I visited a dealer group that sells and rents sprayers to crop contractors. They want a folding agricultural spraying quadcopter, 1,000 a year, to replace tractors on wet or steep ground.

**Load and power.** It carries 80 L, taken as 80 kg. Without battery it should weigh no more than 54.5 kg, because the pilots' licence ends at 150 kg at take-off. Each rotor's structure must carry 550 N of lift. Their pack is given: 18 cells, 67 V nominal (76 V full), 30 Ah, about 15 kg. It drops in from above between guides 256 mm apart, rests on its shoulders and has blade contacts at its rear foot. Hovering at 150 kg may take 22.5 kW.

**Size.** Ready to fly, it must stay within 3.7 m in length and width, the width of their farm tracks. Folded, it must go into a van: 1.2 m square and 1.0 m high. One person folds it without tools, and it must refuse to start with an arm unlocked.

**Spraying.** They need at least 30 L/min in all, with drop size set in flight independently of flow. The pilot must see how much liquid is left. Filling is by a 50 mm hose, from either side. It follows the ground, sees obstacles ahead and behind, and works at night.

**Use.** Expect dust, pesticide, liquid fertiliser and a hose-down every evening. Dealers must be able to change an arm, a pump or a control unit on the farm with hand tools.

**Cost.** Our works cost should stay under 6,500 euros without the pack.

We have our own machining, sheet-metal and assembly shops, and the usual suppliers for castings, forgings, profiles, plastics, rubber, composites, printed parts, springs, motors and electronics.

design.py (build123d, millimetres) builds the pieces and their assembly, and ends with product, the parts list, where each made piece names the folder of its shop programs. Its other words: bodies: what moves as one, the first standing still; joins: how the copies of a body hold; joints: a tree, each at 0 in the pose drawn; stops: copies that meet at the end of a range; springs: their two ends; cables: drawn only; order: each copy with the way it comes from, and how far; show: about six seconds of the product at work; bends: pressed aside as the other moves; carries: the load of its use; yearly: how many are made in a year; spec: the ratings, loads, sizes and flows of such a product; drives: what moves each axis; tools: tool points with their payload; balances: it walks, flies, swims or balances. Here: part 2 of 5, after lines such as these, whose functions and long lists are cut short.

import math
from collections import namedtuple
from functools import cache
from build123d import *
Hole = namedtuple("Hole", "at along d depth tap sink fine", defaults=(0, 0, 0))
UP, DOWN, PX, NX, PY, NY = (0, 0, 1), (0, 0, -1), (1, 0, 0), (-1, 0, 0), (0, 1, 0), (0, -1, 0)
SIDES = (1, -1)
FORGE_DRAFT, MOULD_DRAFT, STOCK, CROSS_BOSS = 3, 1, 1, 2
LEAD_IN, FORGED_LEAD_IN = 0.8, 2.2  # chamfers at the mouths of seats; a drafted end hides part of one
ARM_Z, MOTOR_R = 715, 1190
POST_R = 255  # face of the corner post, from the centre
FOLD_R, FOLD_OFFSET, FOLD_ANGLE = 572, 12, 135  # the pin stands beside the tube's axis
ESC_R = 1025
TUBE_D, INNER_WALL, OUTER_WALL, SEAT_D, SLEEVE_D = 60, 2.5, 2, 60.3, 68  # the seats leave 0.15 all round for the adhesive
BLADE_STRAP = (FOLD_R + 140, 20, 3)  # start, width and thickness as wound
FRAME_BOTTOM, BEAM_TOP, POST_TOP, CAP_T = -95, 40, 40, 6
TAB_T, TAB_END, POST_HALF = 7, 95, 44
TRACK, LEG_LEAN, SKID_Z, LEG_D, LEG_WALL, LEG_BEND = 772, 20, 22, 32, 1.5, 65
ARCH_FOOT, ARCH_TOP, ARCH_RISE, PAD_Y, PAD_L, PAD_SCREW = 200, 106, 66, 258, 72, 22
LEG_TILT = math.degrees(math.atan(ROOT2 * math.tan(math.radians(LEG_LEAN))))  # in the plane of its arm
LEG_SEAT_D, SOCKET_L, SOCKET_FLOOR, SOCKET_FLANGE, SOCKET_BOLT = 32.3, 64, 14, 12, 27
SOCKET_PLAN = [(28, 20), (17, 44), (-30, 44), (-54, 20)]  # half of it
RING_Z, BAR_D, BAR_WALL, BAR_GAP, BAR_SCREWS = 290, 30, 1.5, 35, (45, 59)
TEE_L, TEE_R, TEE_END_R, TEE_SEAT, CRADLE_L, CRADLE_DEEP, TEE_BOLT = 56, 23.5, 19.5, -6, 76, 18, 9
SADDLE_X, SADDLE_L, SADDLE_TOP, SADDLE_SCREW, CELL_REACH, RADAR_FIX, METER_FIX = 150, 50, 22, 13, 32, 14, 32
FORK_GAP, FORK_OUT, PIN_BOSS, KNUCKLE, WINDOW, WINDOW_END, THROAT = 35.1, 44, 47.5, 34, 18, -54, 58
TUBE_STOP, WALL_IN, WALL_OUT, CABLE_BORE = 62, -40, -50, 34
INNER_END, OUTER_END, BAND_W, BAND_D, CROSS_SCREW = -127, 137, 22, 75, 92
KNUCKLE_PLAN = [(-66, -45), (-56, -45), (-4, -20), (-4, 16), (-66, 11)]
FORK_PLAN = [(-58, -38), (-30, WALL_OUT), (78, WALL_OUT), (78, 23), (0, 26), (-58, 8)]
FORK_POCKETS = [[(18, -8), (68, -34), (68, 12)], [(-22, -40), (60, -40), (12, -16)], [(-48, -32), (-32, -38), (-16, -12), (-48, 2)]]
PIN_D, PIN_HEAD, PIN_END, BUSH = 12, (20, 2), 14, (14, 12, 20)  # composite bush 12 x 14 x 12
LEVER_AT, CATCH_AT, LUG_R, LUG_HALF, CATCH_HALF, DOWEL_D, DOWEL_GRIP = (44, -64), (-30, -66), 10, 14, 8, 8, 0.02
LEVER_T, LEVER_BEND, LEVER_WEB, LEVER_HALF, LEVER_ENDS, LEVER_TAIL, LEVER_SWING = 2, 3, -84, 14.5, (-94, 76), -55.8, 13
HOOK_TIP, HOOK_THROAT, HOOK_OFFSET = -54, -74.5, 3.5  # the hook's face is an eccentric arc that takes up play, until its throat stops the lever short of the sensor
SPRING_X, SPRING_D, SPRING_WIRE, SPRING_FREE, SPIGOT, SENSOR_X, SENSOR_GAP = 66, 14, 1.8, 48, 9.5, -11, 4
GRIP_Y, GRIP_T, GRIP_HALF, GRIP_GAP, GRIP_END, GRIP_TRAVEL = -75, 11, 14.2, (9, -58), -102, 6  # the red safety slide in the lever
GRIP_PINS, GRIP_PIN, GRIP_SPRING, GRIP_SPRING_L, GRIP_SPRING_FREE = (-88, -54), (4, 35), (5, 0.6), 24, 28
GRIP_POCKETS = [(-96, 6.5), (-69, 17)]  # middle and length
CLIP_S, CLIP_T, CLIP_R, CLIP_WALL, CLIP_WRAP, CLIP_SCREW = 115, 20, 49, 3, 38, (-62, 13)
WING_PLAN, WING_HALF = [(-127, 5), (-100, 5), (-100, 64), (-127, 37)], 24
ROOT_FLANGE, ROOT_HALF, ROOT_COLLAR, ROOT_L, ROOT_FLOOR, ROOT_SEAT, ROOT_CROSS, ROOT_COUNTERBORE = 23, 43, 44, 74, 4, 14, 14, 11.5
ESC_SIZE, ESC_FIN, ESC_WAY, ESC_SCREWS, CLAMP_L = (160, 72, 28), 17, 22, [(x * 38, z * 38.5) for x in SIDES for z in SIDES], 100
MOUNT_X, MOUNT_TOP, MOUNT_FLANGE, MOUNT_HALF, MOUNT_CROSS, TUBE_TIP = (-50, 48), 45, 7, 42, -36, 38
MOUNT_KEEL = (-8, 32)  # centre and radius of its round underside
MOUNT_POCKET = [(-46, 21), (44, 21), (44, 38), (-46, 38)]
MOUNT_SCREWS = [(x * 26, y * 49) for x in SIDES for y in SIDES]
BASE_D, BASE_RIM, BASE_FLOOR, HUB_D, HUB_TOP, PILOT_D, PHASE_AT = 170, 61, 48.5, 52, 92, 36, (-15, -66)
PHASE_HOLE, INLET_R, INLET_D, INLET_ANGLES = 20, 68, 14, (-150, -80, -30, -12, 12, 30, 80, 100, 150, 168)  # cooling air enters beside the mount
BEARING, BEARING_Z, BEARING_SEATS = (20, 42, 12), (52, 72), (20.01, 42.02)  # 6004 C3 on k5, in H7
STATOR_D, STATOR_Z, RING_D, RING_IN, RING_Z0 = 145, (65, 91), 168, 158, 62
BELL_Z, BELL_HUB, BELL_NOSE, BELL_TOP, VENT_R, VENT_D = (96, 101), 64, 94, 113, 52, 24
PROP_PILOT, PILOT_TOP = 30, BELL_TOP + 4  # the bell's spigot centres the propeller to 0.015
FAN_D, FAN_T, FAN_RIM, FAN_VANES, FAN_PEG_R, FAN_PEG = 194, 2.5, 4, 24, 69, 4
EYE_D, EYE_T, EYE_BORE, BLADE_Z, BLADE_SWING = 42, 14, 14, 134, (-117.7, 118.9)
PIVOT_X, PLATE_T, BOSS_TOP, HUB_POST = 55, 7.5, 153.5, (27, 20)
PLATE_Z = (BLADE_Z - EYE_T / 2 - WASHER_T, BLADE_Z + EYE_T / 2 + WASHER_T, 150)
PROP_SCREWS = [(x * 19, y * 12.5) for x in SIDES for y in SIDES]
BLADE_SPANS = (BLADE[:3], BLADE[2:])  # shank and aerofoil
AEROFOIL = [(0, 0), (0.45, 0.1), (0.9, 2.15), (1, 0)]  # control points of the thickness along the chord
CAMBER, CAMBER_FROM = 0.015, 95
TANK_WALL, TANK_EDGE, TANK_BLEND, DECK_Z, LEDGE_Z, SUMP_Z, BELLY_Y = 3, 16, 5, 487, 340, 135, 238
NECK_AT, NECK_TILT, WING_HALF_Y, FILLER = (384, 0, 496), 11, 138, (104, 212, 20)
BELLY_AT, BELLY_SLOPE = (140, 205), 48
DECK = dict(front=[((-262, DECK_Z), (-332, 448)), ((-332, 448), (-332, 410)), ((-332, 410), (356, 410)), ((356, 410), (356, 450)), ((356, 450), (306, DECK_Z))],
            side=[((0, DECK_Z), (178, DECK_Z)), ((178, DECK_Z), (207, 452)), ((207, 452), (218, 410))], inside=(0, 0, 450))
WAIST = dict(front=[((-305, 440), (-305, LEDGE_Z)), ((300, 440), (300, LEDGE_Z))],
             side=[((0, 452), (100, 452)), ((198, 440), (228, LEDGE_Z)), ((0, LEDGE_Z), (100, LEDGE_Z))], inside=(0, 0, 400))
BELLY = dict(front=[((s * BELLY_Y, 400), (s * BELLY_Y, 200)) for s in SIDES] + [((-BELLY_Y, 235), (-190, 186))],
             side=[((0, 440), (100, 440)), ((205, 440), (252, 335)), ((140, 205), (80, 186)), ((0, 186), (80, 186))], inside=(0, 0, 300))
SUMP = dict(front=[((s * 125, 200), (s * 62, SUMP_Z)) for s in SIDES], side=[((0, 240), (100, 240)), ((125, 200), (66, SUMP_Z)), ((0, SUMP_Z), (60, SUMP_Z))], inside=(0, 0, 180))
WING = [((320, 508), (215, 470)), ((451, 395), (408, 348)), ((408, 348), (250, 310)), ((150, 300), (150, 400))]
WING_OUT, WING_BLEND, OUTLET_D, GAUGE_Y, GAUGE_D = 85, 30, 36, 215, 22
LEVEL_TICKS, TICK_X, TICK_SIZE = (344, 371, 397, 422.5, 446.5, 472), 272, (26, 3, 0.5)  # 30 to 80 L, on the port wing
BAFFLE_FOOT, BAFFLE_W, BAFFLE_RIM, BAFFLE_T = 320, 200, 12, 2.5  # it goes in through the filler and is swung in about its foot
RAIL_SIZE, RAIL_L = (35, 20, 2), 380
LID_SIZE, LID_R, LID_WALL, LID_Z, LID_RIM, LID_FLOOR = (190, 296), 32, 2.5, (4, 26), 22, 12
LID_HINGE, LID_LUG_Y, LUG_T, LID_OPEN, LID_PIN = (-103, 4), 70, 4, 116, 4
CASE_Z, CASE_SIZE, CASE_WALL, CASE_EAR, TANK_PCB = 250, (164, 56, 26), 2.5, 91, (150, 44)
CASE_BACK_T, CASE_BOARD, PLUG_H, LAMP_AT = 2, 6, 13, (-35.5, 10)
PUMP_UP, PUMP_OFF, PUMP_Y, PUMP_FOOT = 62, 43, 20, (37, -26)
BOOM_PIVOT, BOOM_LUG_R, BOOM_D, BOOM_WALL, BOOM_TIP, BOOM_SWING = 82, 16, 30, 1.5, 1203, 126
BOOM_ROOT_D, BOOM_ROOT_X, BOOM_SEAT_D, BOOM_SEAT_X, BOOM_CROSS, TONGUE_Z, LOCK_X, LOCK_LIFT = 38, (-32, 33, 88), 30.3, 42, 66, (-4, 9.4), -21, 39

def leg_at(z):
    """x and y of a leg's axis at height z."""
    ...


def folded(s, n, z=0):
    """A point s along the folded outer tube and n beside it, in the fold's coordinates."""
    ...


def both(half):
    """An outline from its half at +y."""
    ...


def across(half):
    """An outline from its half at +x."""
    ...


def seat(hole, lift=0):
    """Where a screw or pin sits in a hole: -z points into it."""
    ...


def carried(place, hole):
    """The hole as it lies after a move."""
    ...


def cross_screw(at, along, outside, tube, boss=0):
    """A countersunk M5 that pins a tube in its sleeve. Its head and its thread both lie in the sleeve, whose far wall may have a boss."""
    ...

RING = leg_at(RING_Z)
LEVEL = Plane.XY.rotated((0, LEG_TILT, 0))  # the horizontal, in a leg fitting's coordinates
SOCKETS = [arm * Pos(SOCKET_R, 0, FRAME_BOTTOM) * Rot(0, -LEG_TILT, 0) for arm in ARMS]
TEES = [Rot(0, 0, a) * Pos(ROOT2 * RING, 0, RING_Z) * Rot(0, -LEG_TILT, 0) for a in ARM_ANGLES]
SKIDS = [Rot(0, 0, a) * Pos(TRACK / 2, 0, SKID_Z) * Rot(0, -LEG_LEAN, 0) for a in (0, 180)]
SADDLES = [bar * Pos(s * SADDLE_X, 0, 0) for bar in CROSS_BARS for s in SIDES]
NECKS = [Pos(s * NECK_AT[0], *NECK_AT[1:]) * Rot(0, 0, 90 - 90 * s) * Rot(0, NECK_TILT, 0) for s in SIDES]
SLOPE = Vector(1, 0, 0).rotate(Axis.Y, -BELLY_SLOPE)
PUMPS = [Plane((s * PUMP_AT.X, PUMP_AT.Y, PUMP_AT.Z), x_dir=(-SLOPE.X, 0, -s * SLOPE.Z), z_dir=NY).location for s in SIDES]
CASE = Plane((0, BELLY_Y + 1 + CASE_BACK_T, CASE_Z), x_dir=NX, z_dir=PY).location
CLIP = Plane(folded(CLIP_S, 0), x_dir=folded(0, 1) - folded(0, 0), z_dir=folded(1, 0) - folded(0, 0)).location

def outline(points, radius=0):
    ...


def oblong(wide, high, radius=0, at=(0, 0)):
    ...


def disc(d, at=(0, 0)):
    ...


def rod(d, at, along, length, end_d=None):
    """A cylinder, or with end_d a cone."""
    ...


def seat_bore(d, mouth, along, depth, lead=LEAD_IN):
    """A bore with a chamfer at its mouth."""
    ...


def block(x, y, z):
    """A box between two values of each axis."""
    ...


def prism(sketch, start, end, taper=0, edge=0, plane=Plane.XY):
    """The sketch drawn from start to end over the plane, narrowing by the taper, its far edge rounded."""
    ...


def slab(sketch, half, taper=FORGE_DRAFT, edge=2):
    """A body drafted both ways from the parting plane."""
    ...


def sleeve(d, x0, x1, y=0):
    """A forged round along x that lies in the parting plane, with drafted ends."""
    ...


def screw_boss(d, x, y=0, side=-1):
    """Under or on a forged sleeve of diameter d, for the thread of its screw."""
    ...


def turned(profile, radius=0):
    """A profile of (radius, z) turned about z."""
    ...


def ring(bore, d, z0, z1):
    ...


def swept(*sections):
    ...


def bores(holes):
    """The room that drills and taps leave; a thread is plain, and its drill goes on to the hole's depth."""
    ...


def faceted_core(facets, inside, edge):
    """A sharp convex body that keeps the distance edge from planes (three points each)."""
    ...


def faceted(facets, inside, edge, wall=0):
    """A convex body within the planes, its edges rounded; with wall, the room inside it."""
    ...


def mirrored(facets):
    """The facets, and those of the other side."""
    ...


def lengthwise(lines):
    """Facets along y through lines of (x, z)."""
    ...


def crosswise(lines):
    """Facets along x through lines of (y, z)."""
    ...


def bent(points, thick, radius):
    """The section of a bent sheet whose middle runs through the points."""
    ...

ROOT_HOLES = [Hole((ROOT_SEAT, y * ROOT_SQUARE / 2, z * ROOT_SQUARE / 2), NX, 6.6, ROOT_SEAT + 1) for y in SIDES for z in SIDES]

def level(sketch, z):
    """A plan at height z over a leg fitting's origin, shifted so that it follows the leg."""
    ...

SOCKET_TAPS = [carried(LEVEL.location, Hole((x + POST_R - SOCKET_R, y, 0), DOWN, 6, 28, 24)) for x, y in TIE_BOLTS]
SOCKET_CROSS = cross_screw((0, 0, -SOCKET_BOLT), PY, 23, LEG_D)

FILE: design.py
@cache
def leg_socket_forging():
    with BuildPart() as socket:
        add(rod(50, (0, 0, 20), DOWN, SOCKET_L + 20, 41))
        add(swept(Pos(0, 0, 20) * oblong(44, 14, at=(-24, 0)), Pos(0, 0, 6 - SOCKET_L) * oblong(20, 5, at=(-9, 0))))  # gusset
        split(bisect_by=LEVEL.offset(-3), keep=Keep.BOTTOM)
        with BuildSketch() as under:
            add(outline(both(SOCKET_PLAN), 6))
            offset(amount=-1)
        add(swept(level(outline(both(SOCKET_PLAN), 6), STOCK), level(under.sketch, -SOCKET_FLANGE)))
    return socket.part


def make_leg_socket():
    with BuildPart() as socket:
        add(leg_socket_forging())
        split(bisect_by=LEVEL, keep=Keep.BOTTOM)
        add(seat_bore(LEG_SEAT_D, (0, 0, -SOCKET_L), UP, SOCKET_L - SOCKET_FLOOR), mode=Mode.SUBTRACT)
        add(bores(SOCKET_TAPS + SOCKET_CROSS), mode=Mode.SUBTRACT)
    return socket.part


def leg_point(z, back=0):
    """The point of a landing frame's leg at height z, or so far back down the leg from it."""
    up = Vector(0, -math.sin(math.radians(LEG_LEAN)), 1).normalized()
    return Vector(0, leg_at(z), (z - SKID_Z) / math.cos(math.radians(LEG_LEAN))) - up * back


LEG_HALF = [leg_point(ARM_Z + FRAME_BOTTOM, SOCKET_FLOOR), leg_point(SKID_Z), Vector(0, ARCH_FOOT, 0), Vector(0, ARCH_TOP, ARCH_RISE)]
LEG_PATH = [*LEG_HALF, *(Vector(0, -p.Y, p.Z) for p in reversed(LEG_HALF))]
PAD_HOLES = [Hole((SKID_Z, s * PAD_SCREW, 0), NX, 4.5, 2 * SKID_Z) for s in SIDES]
LEG_HOLES = [
    *(carried(SKIDS[0].inverse() * fitting, Hole((0, -LEG_D / 2 - 1, z), PY, 5.5, LEG_D + 4))
      for k in (0, 1) for fitting, z in ((SOCKETS[k], -SOCKET_BOLT), (TEES[k], TEE_BOLT))),
    *(carried(Pos(0, s * PAD_Y, 0), h) for s in SIDES for h in PAD_HOLES),
]


def make_landing_frame():
    with BuildPart() as frame:
        with BuildLine() as path:
            FilletPolyline(*LEG_PATH, radius=LEG_BEND)
        with BuildSketch(Plane(LEG_PATH[0], z_dir=LEG_PATH[1] - LEG_PATH[0])):
            Circle(LEG_D / 2)
            Circle(LEG_D / 2 - LEG_WALL, mode=Mode.SUBTRACT)
        sweep(path=path.line)
        add(bores(LEG_HOLES), mode=Mode.SUBTRACT)
    return frame.part


PAD_SEAT = SKID_Z - 3


def make_foot_pad():
    """Half of a rubber shoe, with a fin on top; z points away from the other half."""
    with BuildPart() as pad:
        revolve(outline([(-PAD_L / 2, 0), (-PAD_L / 2, SKID_Z - 3), (6 - PAD_L / 2, SKID_Z), (PAD_L / 2 - 6, SKID_Z), (PAD_L / 2, SKID_Z - 3), (PAD_L / 2, 0)]), Axis.X, 180)
        add(prism(outline([(-PAD_L / 2 + 4, 10), (PAD_L / 2 - 4, 10), (PAD_L / 2 - 8, 23), (0, 36), (8 - PAD_L / 2, 23)], 5), 0, 4, 2))
        add(rod(LEG_D, (-PAD_L, 0, 0), PX, 2 * PAD_L), mode=Mode.SUBTRACT)
        add([rod(d, (s * PAD_SCREW, 0, z), UP, SKID_Z) for s in SIDES for d, z in ((4.5, 0), (12, PAD_SEAT))], mode=Mode.SUBTRACT)
    return pad.part


CRADLES = [Rot(0, 0, 135 * s) for s in SIDES]  # toward the two bars, in the level plan
TEE_HOLES = [
    *cross_screw((0, 0, TEE_BOLT), PY, 23, LEG_D),
    *(carried(LEVEL.location * turn, Hole((x, 0, -BAR_D / 2 + 1), DOWN, 5, 14, 14)) for turn in CRADLES for x in BAR_SCREWS),
]
LUG_HOLES = [carried(LEVEL.location, h) for h in (Hole((BOOM_PIVOT, 0, TEE_SEAT), DOWN, 8, 24, 24),
                                                  Hole((BOOM_PIVOT + LOCK_X, 0, TEE_SEAT - CRADLE_DEEP), UP, 6.1, 20, sink=13.3))]  # the lock pin's balls catch in the countersink


def hung(sketch, z):
    """A plan under the parting, shifted back under the bars."""
    return level(Pos(TEE_SEAT * math.tan(math.radians(LEG_TILT)), 0) * sketch, z)


def cradle(turn):
    return swept(hung(turn * oblong(CRADLE_L - 6, 36, 3, (CRADLE_L / 2 + 3, 0)), TEE_SEAT), hung(turn * oblong(CRADLE_L - 8, 24, 3, (CRADLE_L / 2 + 2, 0)), TEE_SEAT - CRADLE_DEEP))


def tee_grooves():
    """The bed of each bar in its cradle, with a drafted end."""
    reach = lambda turn: swept(*(level(turn * oblong(2 * CRADLE_L, 60, at=(CRADLE_L + BAR_GAP - 2 + x, 0)), z) for x, z in ((0, TEE_SEAT + 1), (6, -BAR_D))))
    return [rod(BAR_D, (BAR_GAP - 1, 0, 0), PX, CRADLE_L).moved(LEVEL.location * turn) & reach(turn) & cradle(turn) for turn in CRADLES]


@cache
def tee_forging(lug=False):
    """A sleeve on the leg with a cradle for each bar; the rear ones carry the boom's lug."""
    with BuildSketch() as waist:
        Ellipse(TEE_R / LEVEL.z_dir.Z, TEE_R)
    with BuildPart() as tee:
        for s in SIDES:
            add(swept(level(waist.sketch, TEE_SEAT), Pos(0, 0, s * TEE_L) * disc(2 * TEE_END_R)))
        for turn in CRADLES:
            add(cradle(turn))
            add(swept(level(turn * oblong(64, 7, at=(40, 0)), TEE_SEAT - CRADLE_DEEP + 1), level(turn * oblong(8, 4, at=(12, 0)), -44)))  # gusset
        if lug:
            long = BOOM_PIVOT + BOOM_LUG_R
            add(swept(*(hung(oblong(long - 2 * c, 2 * (BOOM_LUG_R - c), BOOM_LUG_R - c - 0.5, (long / 2, 0)), z) for c, z in ((0, TEE_SEAT), (1.2, TEE_SEAT - CRADLE_DEEP)))))
        add(tee_grooves(), mode=Mode.SUBTRACT)
    return tee.part


def tee(lug, holes):
    with BuildPart() as body:
        add(tee_forging(lug))
        add(seat_bore(LEG_SEAT_D, (0, 0, -TEE_L), UP, 2 * TEE_L), mode=Mode.SUBTRACT)
        add(bores(holes), mode=Mode.SUBTRACT)
    return body.part


def make_front_tee():
    return tee(False, TEE_HOLES)


def make_rear_tee():
    return tee(True, TEE_HOLES + LUG_HOLES)


def tube(d, wall, x0, x1, holes):
    with BuildPart() as body:
        with BuildSketch(Plane.YZ.offset(x0)):
            Circle(d / 2)
            Circle(d / 2 - wall, mode=Mode.SUBTRACT)
        extrude(amount=x1 - x0)
        if holes:
            add(bores(holes), mode=Mode.SUBTRACT)
    return body.part


def upright(x, d, tube_d):
    """A hole down through both walls of a tube."""
    return Hole((x, 0, tube_d / 2), DOWN, d, tube_d + 2)


def sunk(x, d, head):
    """The screw's head passes the bar's upper wall and bears on the lower one, so that the tube isn't crushed."""
    return [Hole((x, 0, BAR_D / 2), DOWN, head + 1, BAR_D / 3), Hole((x, 0, -math.sqrt((BAR_D / 2 - BAR_WALL) ** 2 - head**2 / 4)), DOWN, d, 5)]


BAR_HOLES = [h for s in SIDES for x in BAR_SCREWS for h in sunk(s * (RING - x), 5.5, 8.5)]
RADAR_HOLES, METER_HOLES = ([h for s in SIDES for h in sunk(s * x, 4.5, 7)] for x in (RADAR_FIX, METER_FIX))  # the radar hangs under a bar, the meter lies on one
CROSS_BAR_HOLES = BAR_HOLES + RADAR_HOLES + [carried(Rot(0, 180, 0), h) for h in METER_HOLES] + [upright(s * SADDLE_X + t * SADDLE_SCREW, 5.5, BAR_D) for s in SIDES for t in SIDES]


def make_side_bar():
    return tube(BAR_D, BAR_WALL, BAR_GAP - RING, RING - BAR_GAP, BAR_HOLES)


def make_cross_bar():
    return tube(BAR_D, BAR_WALL, BAR_GAP - RING, RING - BAR_GAP, CROSS_BAR_HOLES)


SADDLE_HOLES = [h for s in SIDES for h in (Hole((s * SADDLE_SCREW, 0, SADDLE_TOP), DOWN, 5.5, SADDLE_TOP), Hole((s * SADDLE_SCREW, 0, 1 - BAR_D / 2), DOWN, 5, 14, 14))]


def saddle_section():
    with BuildSketch() as section:
        add(outline(across([(7, -24), (19, -11), (19, 10), (15, SADDLE_TOP)]), 3))
        Circle(BAR_D / 2 + 0.2, mode=Mode.SUBTRACT)
    return section.sketch


def make_tank_saddle():
    with BuildPart() as saddle:
        add(prism(saddle_section(), -SADDLE_L / 2, SADDLE_L / 2, plane=Plane.YZ))
        add(bores(SADDLE_HOLES), mode=Mode.SUBTRACT)
    return saddle.part


# ---------------------------------------------------------------- arms
# The tubes are bonded. Short screws pin them as well; their tips end in the tube's wall, clear of the cables. At the root they lie on the neutral axis.
ROOT_CROSS_HOLES = [Hole((ROOT_CROSS, s * (ROOT_HALF + 0.5), 0), (0, -s, 0), 5, 15, 15, 11.2) for s in SIDES]


@cache
def root_socket_forging():
    with BuildPart() as socket:
        add(prism(oblong(2 * POST_HALF + 2, 2 * ROOT_HALF, 14), -5, ROOT_FLANGE + 1, plane=Plane.YZ))
        add(slab(oblong(ROOT_FLANGE + 3, 2 * ROOT_HALF + 1, at=((ROOT_FLANGE - 3) / 2, 0)), ROOT_HALF + 1, edge=0), mode=Mode.INTERSECT)
        add([sleeve(SLEEVE_D + 2, 10, ROOT_COLLAR), sleeve(SLEEVE_D, ROOT_FLANGE, ROOT_L)])
    return socket.part


def make_root_socket():
    with BuildPart() as socket:
        add(root_socket_forging())
        split(bisect_by=Plane.YZ, keep=Keep.TOP)
        add([*seat_bore(SEAT_D, (ROOT_L, 0, 0), NX, ROOT_L - ROOT_FLOOR, FORGED_LEAD_IN), rod(CABLE_BORE, (0, 0, 0), PX, ROOT_L)], mode=Mode.SUBTRACT)
        add([rod(ROOT_COUNTERBORE, h.at, PX, ROOT_L) for h in ROOT_HOLES], mode=Mode.SUBTRACT)
        add(bores(ROOT_HOLES + ROOT_CROSS_HOLES), mode=Mode.SUBTRACT)
    return socket.part


INNER_TUBE = (ROOT_FLOOR, FOLD_R - TUBE_STOP - POST_R)
INNER_TUBE_HOLES = [Hole((ROOT_CROSS, TUBE_D / 2, 0), NY, 5.2, TUBE_D + 2), upright(FOLD_R - CROSS_SCREW - POST_R, 5.2, TUBE_D)]
OUTER_TUBE = (FOLD_R + TUBE_STOP - MOTOR_R, TUBE_TIP)
OUTER_TUBE_HOLES = [*(upright(x, 5.2, TUBE_D) for x in (FOLD_R + CROSS_SCREW - MOTOR_R, MOUNT_CROSS)), Hole((ESC_R - MOTOR_R, -TUBE_D / 2, 0), PY, ESC_WAY, 12)]


def make_inner_tube():
    return tube(TUBE_D, INNER_WALL, *INNER_TUBE, INNER_TUBE_HOLES)


def make_outer_tube():
    return tube(TUBE_D, OUTER_WALL, *OUTER_TUBE, OUTER_TUBE_HOLES)


def make_blade_strap():
    """Wound on its tube for flight. For transport it is unwound and drawn tight round the tube and both folded blades."""
    _, wide, thick = BLADE_STRAP
    return tube(TUBE_D + 2 * thick, thick, 0, wide, [])


CLIP_HOLES = [Hole(folded(CLIP_S, CLIP_SCREW[0], s * CLIP_SCREW[1]), folded(0, 0) - folded(1, 0), 5, 13, 10) for s in SIDES]
INNER_CROSS, OUTER_CROSS = ([Hole((x, -FOLD_OFFSET, s * (SLEEVE_D / 2 + CROSS_BOSS)), (0, 0, -s), 5, 8, 8) for s in SIDES] for x in (-CROSS_SCREW, CROSS_SCREW))
SENSOR_HOLE = Hole((SENSOR_X, WALL_OUT + 2, 0), PY, 8, 13, 13, fine=1)  # M8 x 1, IEC 60947-5-2
CUTTER_R, STOP_END = 10, -36  # the stop face runs out in the cutter's radius


def lug(at, wall, half):
    """An eye on a side wall of the fold."""
    with BuildSketch() as plan:
        add(disc(2 * LUG_R, at))
        add(outline([(at[0] - LUG_R, at[1]), (at[0] - LUG_R, wall + 4), (at[0] + LUG_R, wall + 4), (at[0] + LUG_R, at[1])]))
    return slab(plan.sketch, half, edge=1.5)


@cache
def hinge_inner_forging():
    with BuildPart() as hinge:
        add(sleeve(SLEEVE_D, INNER_END + 3, -THROAT, -FOLD_OFFSET))
        add(sleeve(BAND_D, INNER_END, INNER_END + BAND_W, -FOLD_OFFSET))
        add(slab(outline(WING_PLAN, 4), WING_HALF))  # carries the stowage clip
        add(slab(outline(KNUCKLE_PLAN, 4), KNUCKLE - 2, edge=0))
        add(slab(disc(42), KNUCKLE + STOCK, edge=0))
        add(slab(outline([(-66, WALL_OUT + 3), (2, WALL_OUT + 3), (2, -10), (-66, -10)], 3), WINDOW + 6, edge=0))  # side wall
        add([lug(CATCH_AT, WALL_OUT + 3, CATCH_HALF), *(screw_boss(SLEEVE_D, -CROSS_SCREW, -FOLD_OFFSET, s) for s in SIDES)])
    return hinge.part


def window_plan():
    return oblong(120, 2 * WINDOW, CUTTER_R, (WINDOW_END + 60, 0))


def make_hinge_inner():
    with BuildPart() as hinge:
        add(hinge_inner_forging())
        add(seat_bore(SEAT_D, (INNER_END, -FOLD_OFFSET, 0), PX, -TUBE_STOP - INNER_END, FORGED_LEAD_IN), mode=Mode.SUBTRACT)
        add(rod(CABLE_BORE, (-TUBE_STOP, -FOLD_OFFSET, 0), PX, 20), mode=Mode.SUBTRACT)
        add(prism(window_plan(), -WALL_IN, -30, plane=Plane.XZ), mode=Mode.SUBTRACT)
        add([block((-25, 25), (-25, 25), (s * KNUCKLE, s * 40)) for s in SIDES], mode=Mode.SUBTRACT)
        add([block((0, 20), (-60, STOP_END), (-30, 30)), rod(2 * CUTTER_R, (CUTTER_R, STOP_END, -30), UP, 60)], mode=Mode.SUBTRACT)
        add(prism(oblong(120, 60, at=(-60, 0)), 0, 20).moved(CLIP), mode=Mode.SUBTRACT)
        add([cut for s in SIDES for cut in seat_bore(BUSH[0], (0, 0, s * KNUCKLE), (0, 0, -s), KNUCKLE)], mode=Mode.SUBTRACT)
        add(rod(DOWEL_D - DOWEL_GRIP, (*CATCH_AT, -20), UP, 40), mode=Mode.SUBTRACT)
        add(bores([*INNER_CROSS, *CLIP_HOLES, SENSOR_HOLE]), mode=Mode.SUBTRACT)
    return hinge.part


@cache
def hinge_outer_forging():
    with BuildPart() as hinge:
        add(slab(outline(FORK_PLAN, 8), FORK_OUT, edge=3))
        for plan in FORK_POCKETS:
            add([prism(outline(plan, 3), s * FORK_OUT, s * (FORK_OUT - 4), 7) for s in SIDES], mode=Mode.SUBTRACT)
        add(sleeve(SLEEVE_D, THROAT, OUTER_END, -FOLD_OFFSET))
        add(sleeve(SLEEVE_D + 3, 101, 109, -FOLD_OFFSET))
        add(lug(LEVER_AT, WALL_OUT, LUG_HALF))
        for s in SIDES:
            add([screw_boss(SLEEVE_D, CROSS_SCREW, -FOLD_OFFSET, s), prism(disc(26), s * FORK_OUT, s * PIN_BOSS, 20)])
        add([rod(SPIGOT, (SPRING_X, WALL_OUT + 2, 0), NY, 4), Solid.make_sphere(SPIGOT / 2).moved(Pos(SPRING_X, WALL_OUT - 2, 0) * Rot(90, 0, 0))])  # spring spigot
    return hinge.part


def fork_plan(end):
    return oblong(160, 2 * FORK_GAP, CUTTER_R, (end - 80, 0))


def make_hinge_outer():
    with BuildPart() as hinge:
        add(hinge_outer_forging())
        add(prism(fork_plan(THROAT), -WALL_IN, -30, plane=Plane.XZ), mode=Mode.SUBTRACT)
        add(prism(fork_plan(0), 60, 0, plane=Plane.XZ), mode=Mode.SUBTRACT)
        add(seat_bore(SEAT_D, (OUTER_END, -FOLD_OFFSET, 0), NX, OUTER_END - TUBE_STOP, FORGED_LEAD_IN), mode=Mode.SUBTRACT)
        add(rod(CABLE_BORE, (TUBE_STOP, -FOLD_OFFSET, 0), NX, 6), mode=Mode.SUBTRACT)
        add([rod(PIN_D, (0, 0, -50), UP, 100), rod(DOWEL_D - DOWEL_GRIP, (*LEVER_AT, -20), UP, 40)], mode=Mode.SUBTRACT)
        add(bores(OUTER_CROSS), mode=Mode.SUBTRACT)
    return hinge.part


PIN_GROOVE = (9, WINDOW - 1.3, WINDOW - 0.15)  # for a DIN 6799 9 clip
PIN_PROFILE = [(PIN_D / 2 - 0.7, PIN_END), (PIN_D / 2 - 0.02, PIN_END + 0.7), (PIN_D / 2 - 0.02, FORK_GAP), (PIN_D / 2 + 0.015, FORK_GAP + 1),
               (PIN_D / 2 + 0.015, PIN_BOSS), (PIN_HEAD[0] / 2, PIN_BOSS), (PIN_HEAD[0] / 2, PIN_BOSS + PIN_HEAD[1])]


def make_hinge_pin():
    """Hardened and ground; tight in the fork, free in the bush."""
    with BuildPart() as pin:
        add(turned([(0, PIN_END), *PIN_PROFILE, (0, PIN_BOSS + PIN_HEAD[1])]))
        add(ring(PIN_GROOVE[0], 20, *PIN_GROOVE[1:]), mode=Mode.SUBTRACT)
    return pin.part


NOTCH_X, GRIP_FACE, GRIP_BACK = CATCH_AT[0] + DOWEL_D / 2 + 2, GRIP_Y + GRIP_T / 2, GRIP_Y - GRIP_T / 2
RAMP = [(CATCH_AT[0] - 11, HOOK_TIP), (CATCH_AT[0] - 30, GRIP_FACE)]  # rides over the catch pin as the arm swings out
LEVER_HOLES = [(SPRING_X, 5.1)]
LEVER_PIVOT = Hole((*LEVER_AT, LEVER_HALF + LEVER_T), DOWN, DOWEL_D + 0.05, 36)
GRIP_HOLES = [Hole((x, GRIP_Y, LEVER_HALF + LEVER_T), DOWN, GRIP_PIN[0], 36) for x in GRIP_PINS]


def lever_cheek(foot):
    """The outline of a cheek, from its edge down to y = foot."""
    centre = (LEVER_AT[0], LEVER_AT[1] + HOOK_OFFSET)
    with BuildSketch() as notch:
        add(disc(2 * math.dist(centre, CATCH_AT) + DOWEL_D, centre))
        add(oblong(40, 40, at=(NOTCH_X - 20, HOOK_THROAT + 20)), mode=Mode.INTERSECT)
    with BuildSketch() as cheek:
        add(outline([(LEVER_ENDS[1], LEVER_TAIL), (LEVER_AT[0] + 8, HOOK_TIP), *RAMP, (LEVER_ENDS[0], GRIP_FACE), *((x, foot) for x in LEVER_ENDS)]))
        add(notch.sketch, mode=Mode.SUBTRACT)
    return cheek.sketch


def make_latch_lever():
    """A hardened channel whose two cheeks wedge behind the catch pin and draw the fold onto its stop."""
    side, web = LEVER_HALF + LEVER_T / 2, LEVER_WEB - LEVER_T / 2
    with BuildPart() as lever:
        add(prism(bent([(WALL_OUT, -side), (web, -side), (web, side), (WALL_OUT, side)], LEVER_T, LEVER_BEND), *LEVER_ENDS, plane=Plane.YZ))
        add(prism(lever_cheek(web - LEVER_T), -20, 20), mode=Mode.INTERSECT)
        add(bores([LEVER_PIVOT, *GRIP_HOLES]), mode=Mode.SUBTRACT)
        add([rod(d, (x, LEVER_WEB, 0), NY, LEVER_T) for x, d in LEVER_HOLES], mode=Mode.SUBTRACT)
    return lever.part


GRIP_SPRING_X = GRIP_PINS[0] + GRIP_PIN[0] / 2  # the spring bears on the rear pin
GRIP_BORE = Hole((GRIP_END, GRIP_Y, 0), PX, GRIP_SPRING[0] + 0.5, GRIP_SPRING_X + GRIP_SPRING_L - GRIP_END)


def grip_section():
    (x, y), lip = CATCH_AT, GRIP_END + 4
    under = y + DOWEL_D / 2 + 2
    nose = [(x - 5.5, GRIP_BACK), (x - 5.5, under), (x, under), (x, under + 0.5), (x - 2.5, HOOK_TIP), *((u + 2, v) for u, v in RAMP)]
    paddle = [(lip, GRIP_FACE), (lip - 1, -60), (GRIP_END, -60), (GRIP_END, LEVER_WEB - LEVER_T), (lip, LEVER_WEB - LEVER_T), (lip, GRIP_BACK)]
    return outline(nose + paddle)


def grip_cores():
    """The gap between the prongs, and the spring's bore."""
    half, end = GRIP_GAP
    gap = outline(both([(end + 80, half + 0.8), (end, half)]), 2)
    return [prism(gap, -WALL_OUT, -LEVER_WEB, plane=Plane.XZ), rod(GRIP_BORE.d + 0.7, GRIP_BORE.at, PX, GRIP_BORE.depth, GRIP_BORE.d)]


def make_latch_grip():
    """The safety catch. Its two prongs snap behind the catch pin, so that the hook can't lift, whatever the friction; it then bears 42 N at most.
    A finger, with 23 mm of room behind it, draws it back and then pulls the lever out."""
    with BuildPart() as grip:
        add(slab(grip_section(), GRIP_HALF, 0.6, 0))
        for pin, z in zip(GRIP_PINS, (0, GRIP_GAP[0])):  # a slot for each pin, narrowest where its plastic begins
            slot = oblong(GRIP_TRAVEL + GRIP_PIN[0], GRIP_PIN[0] + 0.3, GRIP_PIN[0] / 2, (pin + GRIP_TRAVEL / 2, GRIP_Y))
            add([prism(slot, s * z, s * GRIP_HALF, -0.6) for s in SIDES], mode=Mode.SUBTRACT)
        add([prism(oblong(long, GRIP_T - 5, 1, (x, GRIP_Y)), s * GRIP_HALF, s * 5, MOULD_DRAFT) for s in SIDES for x, long in GRIP_POCKETS], mode=Mode.SUBTRACT)
        add(grip_cores(), mode=Mode.SUBTRACT)
    return grip.part


def make_grip_spring():
    """4.4 N at rest, 11 N drawn back."""
    d, wire = GRIP_SPRING
    with BuildPart() as spring:
        add(ring(d - 2 * wire, d, 0, GRIP_SPRING_L))
    return spring.part


SPRING_L = WALL_OUT - LEVER_WEB


def make_latch_spring():
    with BuildPart() as spring:
        add(ring(SPRING_D - 2 * SPRING_WIRE, SPRING_D, 0, SPRING_L))
    return spring.part


def clip_plan():
    lip = Vector(0, SLEEVE_D / 2).rotate(Axis.Z, -CLIP_WRAP)
    with BuildSketch() as plan:
        add(outline(both([(32, 26), (32, 41), (22, CLIP_R), (-18, CLIP_R), (-44, 35), (-76, WING_HALF + 2)]), 2))
        Circle(SLEEVE_D / 2, mode=Mode.SUBTRACT)
        add(outline(both([(38, 40), (lip.X, lip.Y), (0, 10)])), mode=Mode.SUBTRACT)  # mouth with its lead-in
    return plan.sketch


def make_stowage_clip():
    """Hard TPU. Its horns spread 7 mm each over the sleeve of the folded outer arm, and hold it against 1 g or more."""
    pockets = [[(-73, 1.5), (-52, 1.5), (-52, 29), (-73, 23)], [(-49.5, 1.5), (-38, 1.5), (-35.5, 13), (-30.5, 22), (-42, 32), (-49.5, 29.5)],
               [(-28.5, 24.5), (-21, 31.5), (-12, 35.5), (-16, 45.5), (-39, 33.5)], [(-9.5, 36), (4, 37), (14, 34.5), (21, 31), (28.5, 36.5), (28.5, 39.5), (20.5, 46), (-13, 46)]]
    with BuildPart() as clip:
        add(prism(clip_plan(), 0, CLIP_T, MOULD_DRAFT))
        for plan in pockets:
            add([prism(outline([(x, s * y) for x, y in plan]), CLIP_T, CLIP_WALL + 1, MOULD_DRAFT) for s in SIDES], mode=Mode.SUBTRACT)
        add([rod(5.5, (CLIP_SCREW[0], s * CLIP_SCREW[1], 0), UP, CLIP_T) for s in SIDES], mode=Mode.SUBTRACT)
    return clip.part


STRAP_T, STRAP_FOOT = 2.5, (0, 4)
STRAP_HOLES = [Hole((x, STRAP_FOOT[1], z), NY, 4.5, 6) for x, z in ESC_SCREWS]


def strap_section():
    with BuildSketch() as section:
        Circle(TUBE_D / 2 + STRAP_T)
        Rectangle(80, 80, align=(Align.MIN, Align.CENTER), mode=Mode.INTERSECT)
        add(oblong(STRAP_FOOT[1], 88, 1, (STRAP_FOOT[1] / 2, 0)))
        Circle(TUBE_D / 2, mode=Mode.SUBTRACT)
    return section.sketch


def make_controller_saddle():
    with BuildPart() as saddle:
        add(prism(strap_section(), -CLAMP_L / 2, CLAMP_L / 2, plane=Plane.YZ))
        add(bores(STRAP_HOLES), mode=Mode.SUBTRACT)
    return saddle.part


# ---------------------------------------------------------------- motors and propellers
MOUNT_PARTING = MOUNT_TOP - MOUNT_FLANGE
MOUNT_HOLES = [Hole((x, y, MOUNT_PARTING), UP, 6.6, MOUNT_FLANGE + 2) for x, y in MOUNT_SCREWS]
MOUNT_CROSS_HOLES = [Hole((MOUNT_CROSS, 0, MOUNT_KEEL[0] - MOUNT_KEEL[1]), UP, 5.5, SLEEVE_D / 2, sink=11.2), Hole((MOUNT_CROSS, 0, TUBE_D / 2 - 1), UP, 5, 19, 19)]
PILOT_DEEP, MOUNT_LEAD_IN = 5, 4

def mount_pockets():
    """Beside the tube, under the motor"""
    return [prism(outline([(x, s * y) for x, y in MOUNT_POCKET], 5), MOUNT_TOP + STOCK, MOUNT_TOP - 20, 7, 2) for s in SIDES]


@cache
def motor_mount_forging():
    lean = math.radians(11)
    middle, length = sum(MOUNT_X) / 2, MOUNT_X[1] - MOUNT_X[0]
    drop, radius = MOUNT_KEEL
    tangent = (radius * math.cos(lean), drop - radius * math.sin(lean))
    with BuildSketch() as section:
        with BuildLine():
            Polyline(tangent, (MOUNT_HALF, MOUNT_PARTING), (-MOUNT_HALF, MOUNT_PARTING), (-tangent[0], tangent[1]))
            ThreePointArc((-tangent[0], tangent[1]), (0, drop - radius), tangent)
        make_face()
    with BuildPart() as mount:
        add(prism(section.sketch, MOUNT_X[0] - 5, MOUNT_X[1] + 5, plane=Plane.YZ))
        add(prism(oblong(length + 4, 120, at=(middle, 0)), MOUNT_PARTING, -SLEEVE_D, FORGE_DRAFT), mode=Mode.INTERSECT)
        add(prism(outline(both([(MOUNT_X[1] + 3, 44), (34, 58), (-34, 58), (MOUNT_X[0] - 3, 44)]), 6), MOUNT_PARTING, MOUNT_TOP + STOCK, FORGE_DRAFT))
        add(mount_pockets(), mode=Mode.SUBTRACT)
    return mount.part


def make_motor_mount():
    with BuildPart() as mount:
        add(motor_mount_forging())
        split(bisect_by=Plane.XY.offset(MOUNT_TOP), keep=Keep.BOTTOM)
        add(seat_bore(SEAT_D, (MOUNT_X[0] - 2, 0, 0), PX, 120, MOUNT_LEAD_IN), mode=Mode.SUBTRACT)
        add(seat_bore(PILOT_D + 0.1, (0, 0, MOUNT_TOP), DOWN, PILOT_DEEP), mode=Mode.SUBTRACT)
        add(bores(MOUNT_HOLES + MOUNT_CROSS_HOLES), mode=Mode.SUBTRACT)
    return mount.part


STATOR_SEAT, LIP_D = STATOR_Z[0] - 1, 37
STATOR_SEAT_PROFILE = [(HUB_D / 2 - LEAD_IN, HUB_TOP), (HUB_D / 2, HUB_TOP - LEAD_IN), (HUB_D / 2, STATOR_SEAT), (HUB_D / 2 + 3, STATOR_SEAT)]
BASE_BOSS, BASE_STOCK = BASE_RIM - 3, 0.6
BASE_HOLES = [
    *(Hole((x, y, MOUNT_TOP), UP, 6, 17, 17) for x, y in MOUNT_SCREWS),
    Hole((*PHASE_AT, MOUNT_TOP), UP, PHASE_HOLE, 11),
    *(Hole(Vector(INLET_R, 0, MOUNT_TOP).rotate(Axis.Z, a), UP, INLET_D, 9) for a in INLET_ANGLES),
]
BASE_RIBS = range(0, 360, 90)


def base_cores():
    """Leads for the tapped holes."""
    return [rod(4.8, (x, y, MOUNT_TOP - BASE_STOCK), UP, BASE_BOSS - MOUNT_TOP + BASE_STOCK, 3.5) for x, y in MOUNT_SCREWS]


@cache
def motor_base_casting():
    low, r, hub = MOUNT_TOP - BASE_STOCK, BASE_D / 2, HUB_D / 2
    with BuildPart() as base:
        add(turned([(20.7, low), (r, low), (r - 0.5, BASE_RIM), (r - 2.7, BASE_RIM), (r - 3.4, BASE_FLOOR + 1), (r - 4.4, BASE_FLOOR), (hub + 2.4, BASE_FLOOR),
                    (hub + 1.4, BASE_FLOOR + 1), (hub + 0.3, HUB_TOP), (17.7, HUB_TOP), (18, HUB_TOP - 8.6), (19.6, HUB_TOP - 8.6)]))
        add([rod(13, (x, y, BASE_FLOOR), UP, BASE_BOSS - BASE_FLOOR, 12) for x, y in MOUNT_SCREWS])
        add([prism(oblong(r - hub - 2, 3, at=((r + hub) / 2 - 0.5, 0)), BASE_FLOOR, BASE_BOSS - 2, 3).moved(Rot(0, 0, a)) for a in BASE_RIBS])
        add(base_cores(), mode=Mode.SUBTRACT)
    return base.part


def make_motor_base():
    with BuildPart() as base:
        add(motor_base_casting())
        split(bisect_by=Plane.XY.offset(MOUNT_TOP), keep=Keep.TOP)
        add([*seat_bore(BEARING_SEATS[1], (0, 0, MOUNT_TOP), UP, BEARING_Z[1] + BEARING[2] - MOUNT_TOP), *seat_bore(LIP_D, (0, 0, HUB_TOP), DOWN, HUB_TOP - MOUNT_TOP)], mode=Mode.SUBTRACT)
        add(turned([*STATOR_SEAT_PROFILE, (HUB_D / 2 + 3, HUB_TOP)]), mode=Mode.SUBTRACT)
        add(bores(BASE_HOLES), mode=Mode.SUBTRACT)
    return base.part


SPACER = (LIP_D + 0.5, BEARING[1] - 0.1, BEARING_Z[0] + BEARING[2], BEARING_Z[1])
INNER_SPACER = (BEARING[0] + 0.2, 25, *SPACER[2:])


def make_bearing_spacer():
    with BuildPart() as spacer:
        add(ring(*SPACER))
    return spacer.part


def make_shaft_spacer():
    """Backs up the upper inner ring, so that no force goes through the balls when the shaft is pressed in."""
    with BuildPart() as spacer:
        add(ring(*INNER_SPACER))
    return spacer.part


COVER_CUP = (LIP_D + 0.5, MOUNT_TOP + 2)  # bore and floor
COVER_PROFILE = [(PILOT_D / 2 - 0.5, MOUNT_TOP - 3), (PILOT_D / 2, MOUNT_TOP - 2.5), (PILOT_D / 2, MOUNT_TOP), (BEARING[1] / 2 - 0.04, MOUNT_TOP), (BEARING[1] / 2 - 0.04, BEARING_Z[0])]


def make_bearing_cover():
    """Closes the bearing bore, holds the outer rings up and centres the motor on its mount."""
    with BuildPart() as cup:
        add(turned([(0, MOUNT_TOP - 3), *COVER_PROFILE, (COVER_CUP[0] / 2, BEARING_Z[0]), (COVER_CUP[0] / 2, COVER_CUP[1]), (0, COVER_CUP[1])]))
    return cup.part


SHAFT_Z = (BEARING_Z[0] - 4, PILOT_TOP - 0.3)
SHAFT_GROOVE = (19, BEARING_Z[0] - 1.3, BEARING_Z[0])  # DIN 471 20
SHAFT_COLLAR = (25, BEARING_Z[1] + BEARING[2], BELL_NOSE)
SHAFT_HOLES = [Hole((0, 0, SHAFT_Z[1]), DOWN, 8, 22, 18), Hole((0, 0, SHAFT_Z[0]), UP, 12, 36)]
SHAFT_LOW = [(9.3, SHAFT_Z[0]), (BEARING_SEATS[0] / 2, SHAFT_Z[0] + 0.7), (BEARING_SEATS[0] / 2, SHAFT_COLLAR[1]), (SHAFT_COLLAR[0] / 2, SHAFT_COLLAR[1])]
SHAFT_HIGH = [(9.3, SHAFT_Z[1]), (BEARING[0] / 2 + 0.02, SHAFT_Z[1] - 1.5), (BEARING[0] / 2 + 0.02, SHAFT_COLLAR[2]), (SHAFT_COLLAR[0] / 2, SHAFT_COLLAR[2])]


def make_motor_shaft():
    """Hardened and ground; the seal's lip runs on its collar. Not drawn: the collar's lower edge is rounded by 0.8, so that it doesn't cut the lip."""
    with BuildPart() as shaft:
        add(turned([(0, SHAFT_Z[0]), *SHAFT_LOW, *reversed(SHAFT_HIGH), (0, SHAFT_Z[1])]))
        add(ring(SHAFT_GROOVE[0], 30, *SHAFT_GROOVE[1:]), mode=Mode.SUBTRACT)
        add(bores(SHAFT_HOLES), mode=Mode.SUBTRACT)
    return shaft.part


def circle_of(radius, count, first=0):
    return [(radius * math.cos(a), radius * math.sin(a)) for k in range(count) for a in [math.radians(first + 360 * k / count)]]


SPIGOT_Z, SPIGOT_D = BELL_Z[0] - 4, RING_IN - 0.05
FAN_PEGS = circle_of(FAN_PEG_R, 4)
SPIGOT_PROFILE = [(SPIGOT_D / 2 - LEAD_IN, SPIGOT_Z), (SPIGOT_D / 2, SPIGOT_Z + LEAD_IN), (SPIGOT_D / 2, BELL_Z[0]), (RING_D / 2 + 0.5, BELL_Z[0])]
PILOT_PROFILE = [(PROP_PILOT / 2 - 0.6, PILOT_TOP), (PROP_PILOT / 2 - 0.015, PILOT_TOP - 0.6), (PROP_PILOT / 2 - 0.015, BELL_TOP), (BELL_HUB / 2 + 1, BELL_TOP)]
BELL_HOLES = [
    *(Hole((x, y, BELL_TOP), DOWN, 6, 23, 23) for x, y in PROP_SCREWS),
    *(Hole((x, y, BELL_Z[1]), DOWN, FAN_PEG + 0.2, 8) for x, y in FAN_PEGS),
    *(Hole((x, y, BELL_Z[1]), DOWN, VENT_D, 14) for x, y in circle_of(VENT_R, 8, 22.5)),
]


@cache
def rotor_bell_forging():
    r, hub, under = RING_D / 2, BELL_HUB / 2, BELL_Z[0] - STOCK
    with BuildPart() as bell:
        add(turned([(0, BELL_NOSE - STOCK), (hub - 1, BELL_NOSE - STOCK), (hub + 1, BELL_Z[0]), (74, BELL_Z[0]), (75, SPIGOT_Z), (RING_IN / 2 + 0.8, SPIGOT_Z), (RING_IN / 2 + 1.2, under),
                    (r, under), (r - 0.5, BELL_Z[1]), (hub + 2, BELL_Z[1]), (hub, BELL_Z[1] + 2), (hub - 0.8, BELL_TOP + STOCK),
                    (PROP_PILOT / 2 + 2, BELL_TOP + STOCK), (PROP_PILOT / 2 + 1, PILOT_TOP + STOCK), (0, PILOT_TOP + STOCK)]))
    return bell.part


def make_rotor_bell():
    with BuildPart() as bell:
        add(rotor_bell_forging())
        split(bisect_by=Plane.XY.offset(PILOT_TOP), keep=Keep.BOTTOM)
        add(turned([*PILOT_PROFILE, (BELL_HUB / 2 + 1, PILOT_TOP)]), mode=Mode.SUBTRACT)
        add([turned([*SPIGOT_PROFILE, (RING_D / 2 + 0.5, SPIGOT_Z)]), rod(80, (0, 0, BELL_NOSE), DOWN, 5)], mode=Mode.SUBTRACT)
        add(seat_bore(BEARING[0], (0, 0, BELL_NOSE), UP, PILOT_TOP - BELL_NOSE), mode=Mode.SUBTRACT)
        add(bores(BELL_HOLES), mode=Mode.SUBTRACT)
    return bell.part


def make_cooling_cover():
    """Its vanes draw air up through the windings and throw it out at the rim. The propeller's clamp holds it down."""
    under, r = BELL_TOP - FAN_T, FAN_D / 2
    with BuildPart() as fan:
        add(turned([(BELL_HUB / 2 + 0.5, under), (r - FAN_T - 0.2, under), (r - FAN_T, under - FAN_RIM), (r, under - FAN_RIM), (r - 0.2, BELL_TOP - 1), (r - 1.2, BELL_TOP), (BELL_HUB / 2 + 0.5, BELL_TOP)]))
        vane = prism(oblong(15, 1.8, at=(r - 12.5, 0)), under, BELL_Z[1] + 0.5, MOULD_DRAFT)
        add([vane.moved(Rot(0, 0, 360 * (k + 0.5) / FAN_VANES)) for k in range(FAN_VANES)])
        for x, y in FAN_PEGS:  # posts that stand on the bell and peg into it
            add([rod(5.8, (x, y, under), DOWN, under - BELL_Z[1], 5.5), rod(FAN_PEG, (x, y, BELL_Z[1]), DOWN, 3)])
    return fan.part


def clamp_plan():
    return outline(both([(PIVOT_X + 19, 12), (PIVOT_X + 8, 20), (PIVOT_X - 12, 20), (HUB_POST[0] + 6, 16), (HUB_POST[0] - 2, 23), (2 - HUB_POST[0], 23),
                         (-HUB_POST[0] - 6, 16), (12 - PIVOT_X, 20), (-PIVOT_X - 8, 20), (-PIVOT_X - 19, 12)]), 5)


WASHER_D = 34
CLAMP_SCREW_HOLES = [Hole((x, y, PLATE_Z[2]), DOWN, 6.6, 40) for x, y in PROP_SCREWS]
PIVOT_TAPS = [Hole((s * PIVOT_X, 0, PLATE_Z[0]), DOWN, 8, 17, 17) for s in SIDES]
PIVOT_HOLES = [Hole((s * PIVOT_X, 0, BOSS_TOP), DOWN, 8.2, 15) for s in SIDES]


@cache
def lower_clamp_forging():
    with BuildPart() as clamp:
        add(prism(clamp_plan(), BELL_TOP - STOCK, BELL_TOP + PLATE_T, FORGE_DRAFT))
        add([prism(disc(WASHER_D - 2, (s * PIVOT_X, 0)), BELL_TOP + PLATE_T, PLATE_Z[0] + STOCK, 7) for s in SIDES])
        add(prism(oblong(2 * HUB_POST[0], 2 * HUB_POST[1], 6), BELL_TOP + PLATE_T, PLATE_Z[1] + STOCK, FORGE_DRAFT))
    return clamp.part


def make_lower_clamp():
    with BuildPart() as clamp:
        add(lower_clamp_forging())
        add(block((-90, 90), (-30, 30), (BELL_TOP, PLATE_Z[1])), mode=Mode.INTERSECT)
        add([rod(WASHER_D + 2, (s * PIVOT_X, 0, PLATE_Z[0]), UP, 5) for s in SIDES], mode=Mode.SUBTRACT)
        add(seat_bore(PROP_PILOT, (0, 0, BELL_TOP), UP, PLATE_Z[1] - BELL_TOP), mode=Mode.SUBTRACT)
        add(bores(CLAMP_SCREW_HOLES + PIVOT_TAPS), mode=Mode.SUBTRACT)
    return clamp.part


@cache
def upper_clamp_forging():
    with BuildPart() as clamp:
        add(prism(clamp_plan(), PLATE_Z[1] - STOCK, PLATE_Z[2], FORGE_DRAFT))
        chamfer(clamp.faces().sort_by(Axis.Z)[-1].edges(), 1.5)
        add([prism(disc(22, (s * PIVOT_X, 0)), PLATE_Z[2], BOSS_TOP, 20) for s in SIDES])
        add(prism(oblong(2 * PIVOT_X, 8), PLATE_Z[2], PLATE_Z[2] + 3, 15))  # rib
    return clamp.part


def make_upper_clamp():
    with BuildPart() as clamp:
        add(upper_clamp_forging())
        split(bisect_by=Plane.XY.offset(PLATE_Z[1]), keep=Keep.TOP)
        add(bores(CLAMP_SCREW_HOLES + PIVOT_HOLES), mode=Mode.SUBTRACT)
    return clamp.part


PIVOT_SLEEVE = (8.2, EYE_BORE - 0.2, PLATE_Z[0] - BLADE_Z, PLATE_Z[1] - BLADE_Z)


def make_pivot_sleeve():
    with BuildPart() as body:
        add(ring(*PIVOT_SLEEVE))
    return body.part


def chord_point(row, along, up, hand):
    """A point of a blade section: along runs from the trailing edge (0) to the leading edge (1)."""
    x, chord, _, pitch, lead, _ = row
    y = lead + chord * (along - 0.5) * math.cos(math.radians(pitch))
    return Vector(x, hand * y, y * math.tan(math.radians(pitch)) + up)


def camber_line(row, hand, side=0):
    """The middle of a cambered aerofoil, or with side its upper or lower skin."""
    x, chord, thick, *_, land = row
    camber = chord * CAMBER * (x >= CAMBER_FROM)
    return Edge.make_bezier(*(chord_point(row, u, 7 * camber * u * (1 - u) + side * (land + (thick - land) * v) / 2, hand) for u, v in AEROFOIL))


def blade_section(row, hand):
    upper, lower = (camber_line(row, hand, s) for s in SIDES)
    return Face(Wire([upper, lower, *(Edge.make_line(upper @ end, lower @ end) for end in (0, 1))]))


def blade(hand):
    """A carbon laminate, solid at the root, where its fibres run round the eye. It pulls 8 kN at 2260 rpm, 21 MPa in the shank."""
    with BuildPart() as body:
        for rows in BLADE_SPANS:
            loft([blade_section(row, hand) for row in rows])
        add(slab(disc(EYE_D), EYE_T / 2, MOULD_DRAFT, 0))
        add(rod(EYE_BORE, (0, 0, -EYE_T / 2), UP, EYE_T), mode=Mode.SUBTRACT)
    return body.part


def make_blade_ccw():
    with BuildPart() as body:
        add(mirror(blade(-1), about=Plane.XZ, mode=Mode.PRIVATE))
    return body.part


def make_blade_cw():
    return blade(-1)


# ---------------------------------------------------------------- tank
TANK_NUTS = [
    *(carried(saddle, Hole((0, CELL_REACH, LEDGE_Z - RING_Z), UP, 7, TANK_WALL + 4)) for saddle in SADDLES),
    *(carried(pump, Hole((s * PUMP_FOOT[0], -PUMP_OFF, PUMP_FOOT[1]), NY, 7, TANK_WALL + 4)) for pump in PUMPS for s in SIDES),
    *(carried(CASE, Hole((s * CASE_EAR, 0, -1 - CASE_BACK_T), DOWN, 7, TANK_WALL + 4)) for s in SIDES),
]
GAUGE_HOLE = Hole((0, GAUGE_Y, DECK_Z), DOWN, GAUGE_D, TANK_WALL + 8)
OUTLET_HOLE = Hole((0, 0, SUMP_Z), UP, OUTLET_D, TANK_WALL + 12)


def creases(body):
    """The edges where two faces meet at an angle."""
    faces = {}
    for face in body.faces():
        for edge in face.edges():
            faces.setdefault(edge, []).append(face)
    return [edge for edge, pair in faces.items() if len(pair) == 2 and pair[0].normal_at(edge @ 0.5).dot(pair[1].normal_at(edge @ 0.5)) < 0.999]


def tank_wing():
    """Its roof falls from the filler neck and runs level into the deck, so that the air under the deck leaves by the filler."""
    on_neck = lambda *points: [tuple((NECKS[0] * Pos(p)).position) for p in points]
    walls = [*lengthwise(WING[1:]), on_neck((0, 0, 0), (50, 0, 0), (0, 50, 0)), on_neck((WING_OUT, 0, 0), (WING_OUT, 50, 0), (WING_OUT, 0, 50)),
             *crosswise([((NECK_AT[1] + s * WING_HALF_Y, 0), (NECK_AT[1] + s * WING_HALF_Y, 50)) for s in SIDES])]
    with BuildPart() as wing:
        for roof in lengthwise([WING[0], DECK["side"][0]]):
            add(faceted_core([roof, *walls], (350, NECK_AT[1], 420), TANK_EDGE))
        fillet([edge for edge in wing.edges().filter_by(Axis.Y) if edge.is_interior], TANK_EDGE + WING_BLEND)
        offset(amount=TANK_EDGE)
    return wing.part


@cache
def tank_body():
    """Deck, waist, belly and sump, and a wing on each side that ends in a filler neck."""
    slope = [(BELLY_AT, (BELLY_AT[0] + 100 * SLOPE.X, BELLY_AT[1] + 100 * SLOPE.Z))]
    with BuildPart() as body:
        for part in (DECK, WAIST, BELLY, SUMP):
            add(faceted(mirrored(lengthwise(part["side"] + slope * (part is BELLY))) + crosswise(part["front"]), part["inside"], TANK_EDGE))
        for angle in (0, 180):
            add(Rot(0, 0, angle) * tank_wing())
        fillet(creases(body.part), TANK_BLEND)
    return body.part


@cache
def tank_room():
    return tank_body().solid().offset_3d([], -TANK_WALL)


def tank_moulding():
    wide, high, deep = TICK_SIZE
    with BuildPart() as body:
        add(tank_body())
        add([prism(oblong(wide, high, 1, (TICK_X, z)), WING_HALF_Y, WING_HALF_Y - deep, plane=Plane.XZ) for z in LEVEL_TICKS], mode=Mode.SUBTRACT)
    return body.part


def make_tank():
    """84 L to the brim."""
    with BuildPart() as tank:
        add(tank_moulding())
        add(tank_room(), mode=Mode.SUBTRACT)
        add([prism(oblong(*FILLER), 1, -TANK_WALL - 1).moved(neck) for neck in NECKS], mode=Mode.SUBTRACT)
        add(bores([*TANK_NUTS, GAUGE_HOLE, OUTLET_HOLE]), mode=Mode.SUBTRACT)
    return tank.part


def wing_wall(line, inward):
    """The inner face of the wing's roof or floor: a point on it, and its slope."""
    (x1, z1), (x0, z0) = line
    slope = math.atan2(z1 - z0, x1 - x0)
    return Vector(x0, 0, z0 + inward * TANK_WALL / math.cos(slope)), slope


(ROOF_AT, ROOF_SLOPE), (FLOOR_AT, FLOOR_SLOPE) = wing_wall(WING[0], -1), wing_wall(WING[2], 1)
BAFFLE_TAPER, BAFFLE_LEAN = (ROOF_SLOPE - FLOOR_SLOPE) / 2, (ROOF_SLOPE + FLOOR_SLOPE) / 2
BAFFLE_AT = FLOOR_AT + Vector(1, 0, math.tan(FLOOR_SLOPE)) * (BAFFLE_FOOT - FLOOR_AT.X)
BAFFLE_H = (ROOF_AT - BAFFLE_AT).dot(Vector(-math.sin(ROOF_SLOPE), 0, math.cos(ROOF_SLOPE))) / math.cos(BAFFLE_TAPER)
BAFFLES = [Rot(0, 0, a) * Pos(BAFFLE_AT) * Rot(0, -math.degrees(BAFFLE_LEAN), 0) * Pos(0, 0, BAFFLE_H / 2) * Plane.YZ.location for a in (0, 180)]


def baffle_body(wall=0):
    return prism(oblong(BAFFLE_W - 2 * wall, BAFFLE_H - 2 * wall, 12 - wall), wall, BAFFLE_RIM, -math.degrees(BAFFLE_TAPER))


def make_baffle():
    """A tray whose rim wedges between the roof and the floor of a wing, and is welded there. The liquid passes at its sides, a quarter of the section.
    The two cut the free surface's sideways second moment from 0.019 to 0.007 m4, and damp the slosh."""
    with BuildPart() as tray:
        add(baffle_body())
        add(baffle_body(BAFFLE_T), mode=Mode.SUBTRACT)
        add([prism(oblong(1.6, BAFFLE_H - 2, at=(x * BAFFLE_W / 4, 0)), BAFFLE_T, BAFFLE_RIM - 4, MOULD_DRAFT) for x in (-1, 0, 1)])
    return tray.part


RAILS = [Rot(0, 0, a) * Pos(0, BELLY_Y + TANK_BLEND, LEDGE_Z) for a in (180, 0)]
RAIL_HOLES = [Hole((s * SADDLE_X, RING - CELL_REACH - BELLY_Y - TANK_BLEND, -RAIL_SIZE[2]), UP, 7, RAIL_SIZE[2] + 2) for s in SIDES]
NUT_SEATS = [*(seat(h, RAIL_SIZE[2]) for h in TANK_NUTS[:4]), *(seat(h) for h in TANK_NUTS[4:])]


def rail_section():
    wide, high, wall = RAIL_SIZE
    return outline([(0, 0), (wide, 0), (wide, -wall), (wall, -wall), (wall, -high), (0, -high)])


def make_tank_rail():
    """Spreads the load cells' push along the tank's ledge, 0.03 MPa, and backs the rivet nuts with metal."""
    with BuildPart() as rail:
        add(prism(rail_section(), -RAIL_L / 2, RAIL_L / 2, plane=Plane.YZ))
        add(bores(RAIL_HOLES), mode=Mode.SUBTRACT)
    return rail.part


def lid_plan(inset):
    return oblong(LID_SIZE[0] - 2 * inset, LID_SIZE[1] - 2 * inset, LID_R - inset)


def ear(axis, foot, y0, y1, toward, rise=7):
    """A moulded ear round a pin along y. It stands on the parting at foot, and grows from a wall on the side 'toward'."""
    x, z = axis
    side = [(x - toward * 5.5, foot), (x - toward * 5, z + 5), (x + toward * 5, z + 5), (x + toward * 10, z + rise), (x + toward * 10, foot)]
    with BuildPart() as body:
        add(prism(outline(side), -y0 + 1, -y1 - 1, plane=Plane.XZ))
        add(prism(oblong(60, y1 - y0, at=(x, (y0 + y1) / 2)), foot, z + 10, MOULD_DRAFT), mode=Mode.INTERSECT)
    return body.part


COLLAR_HOLES = [Hole((LID_HINGE[0], s * (LID_LUG_Y + 1), LID_HINGE[1]), (0, -s, 0), LID_PIN - 0.1, LUG_T + 5) for s in SIDES]
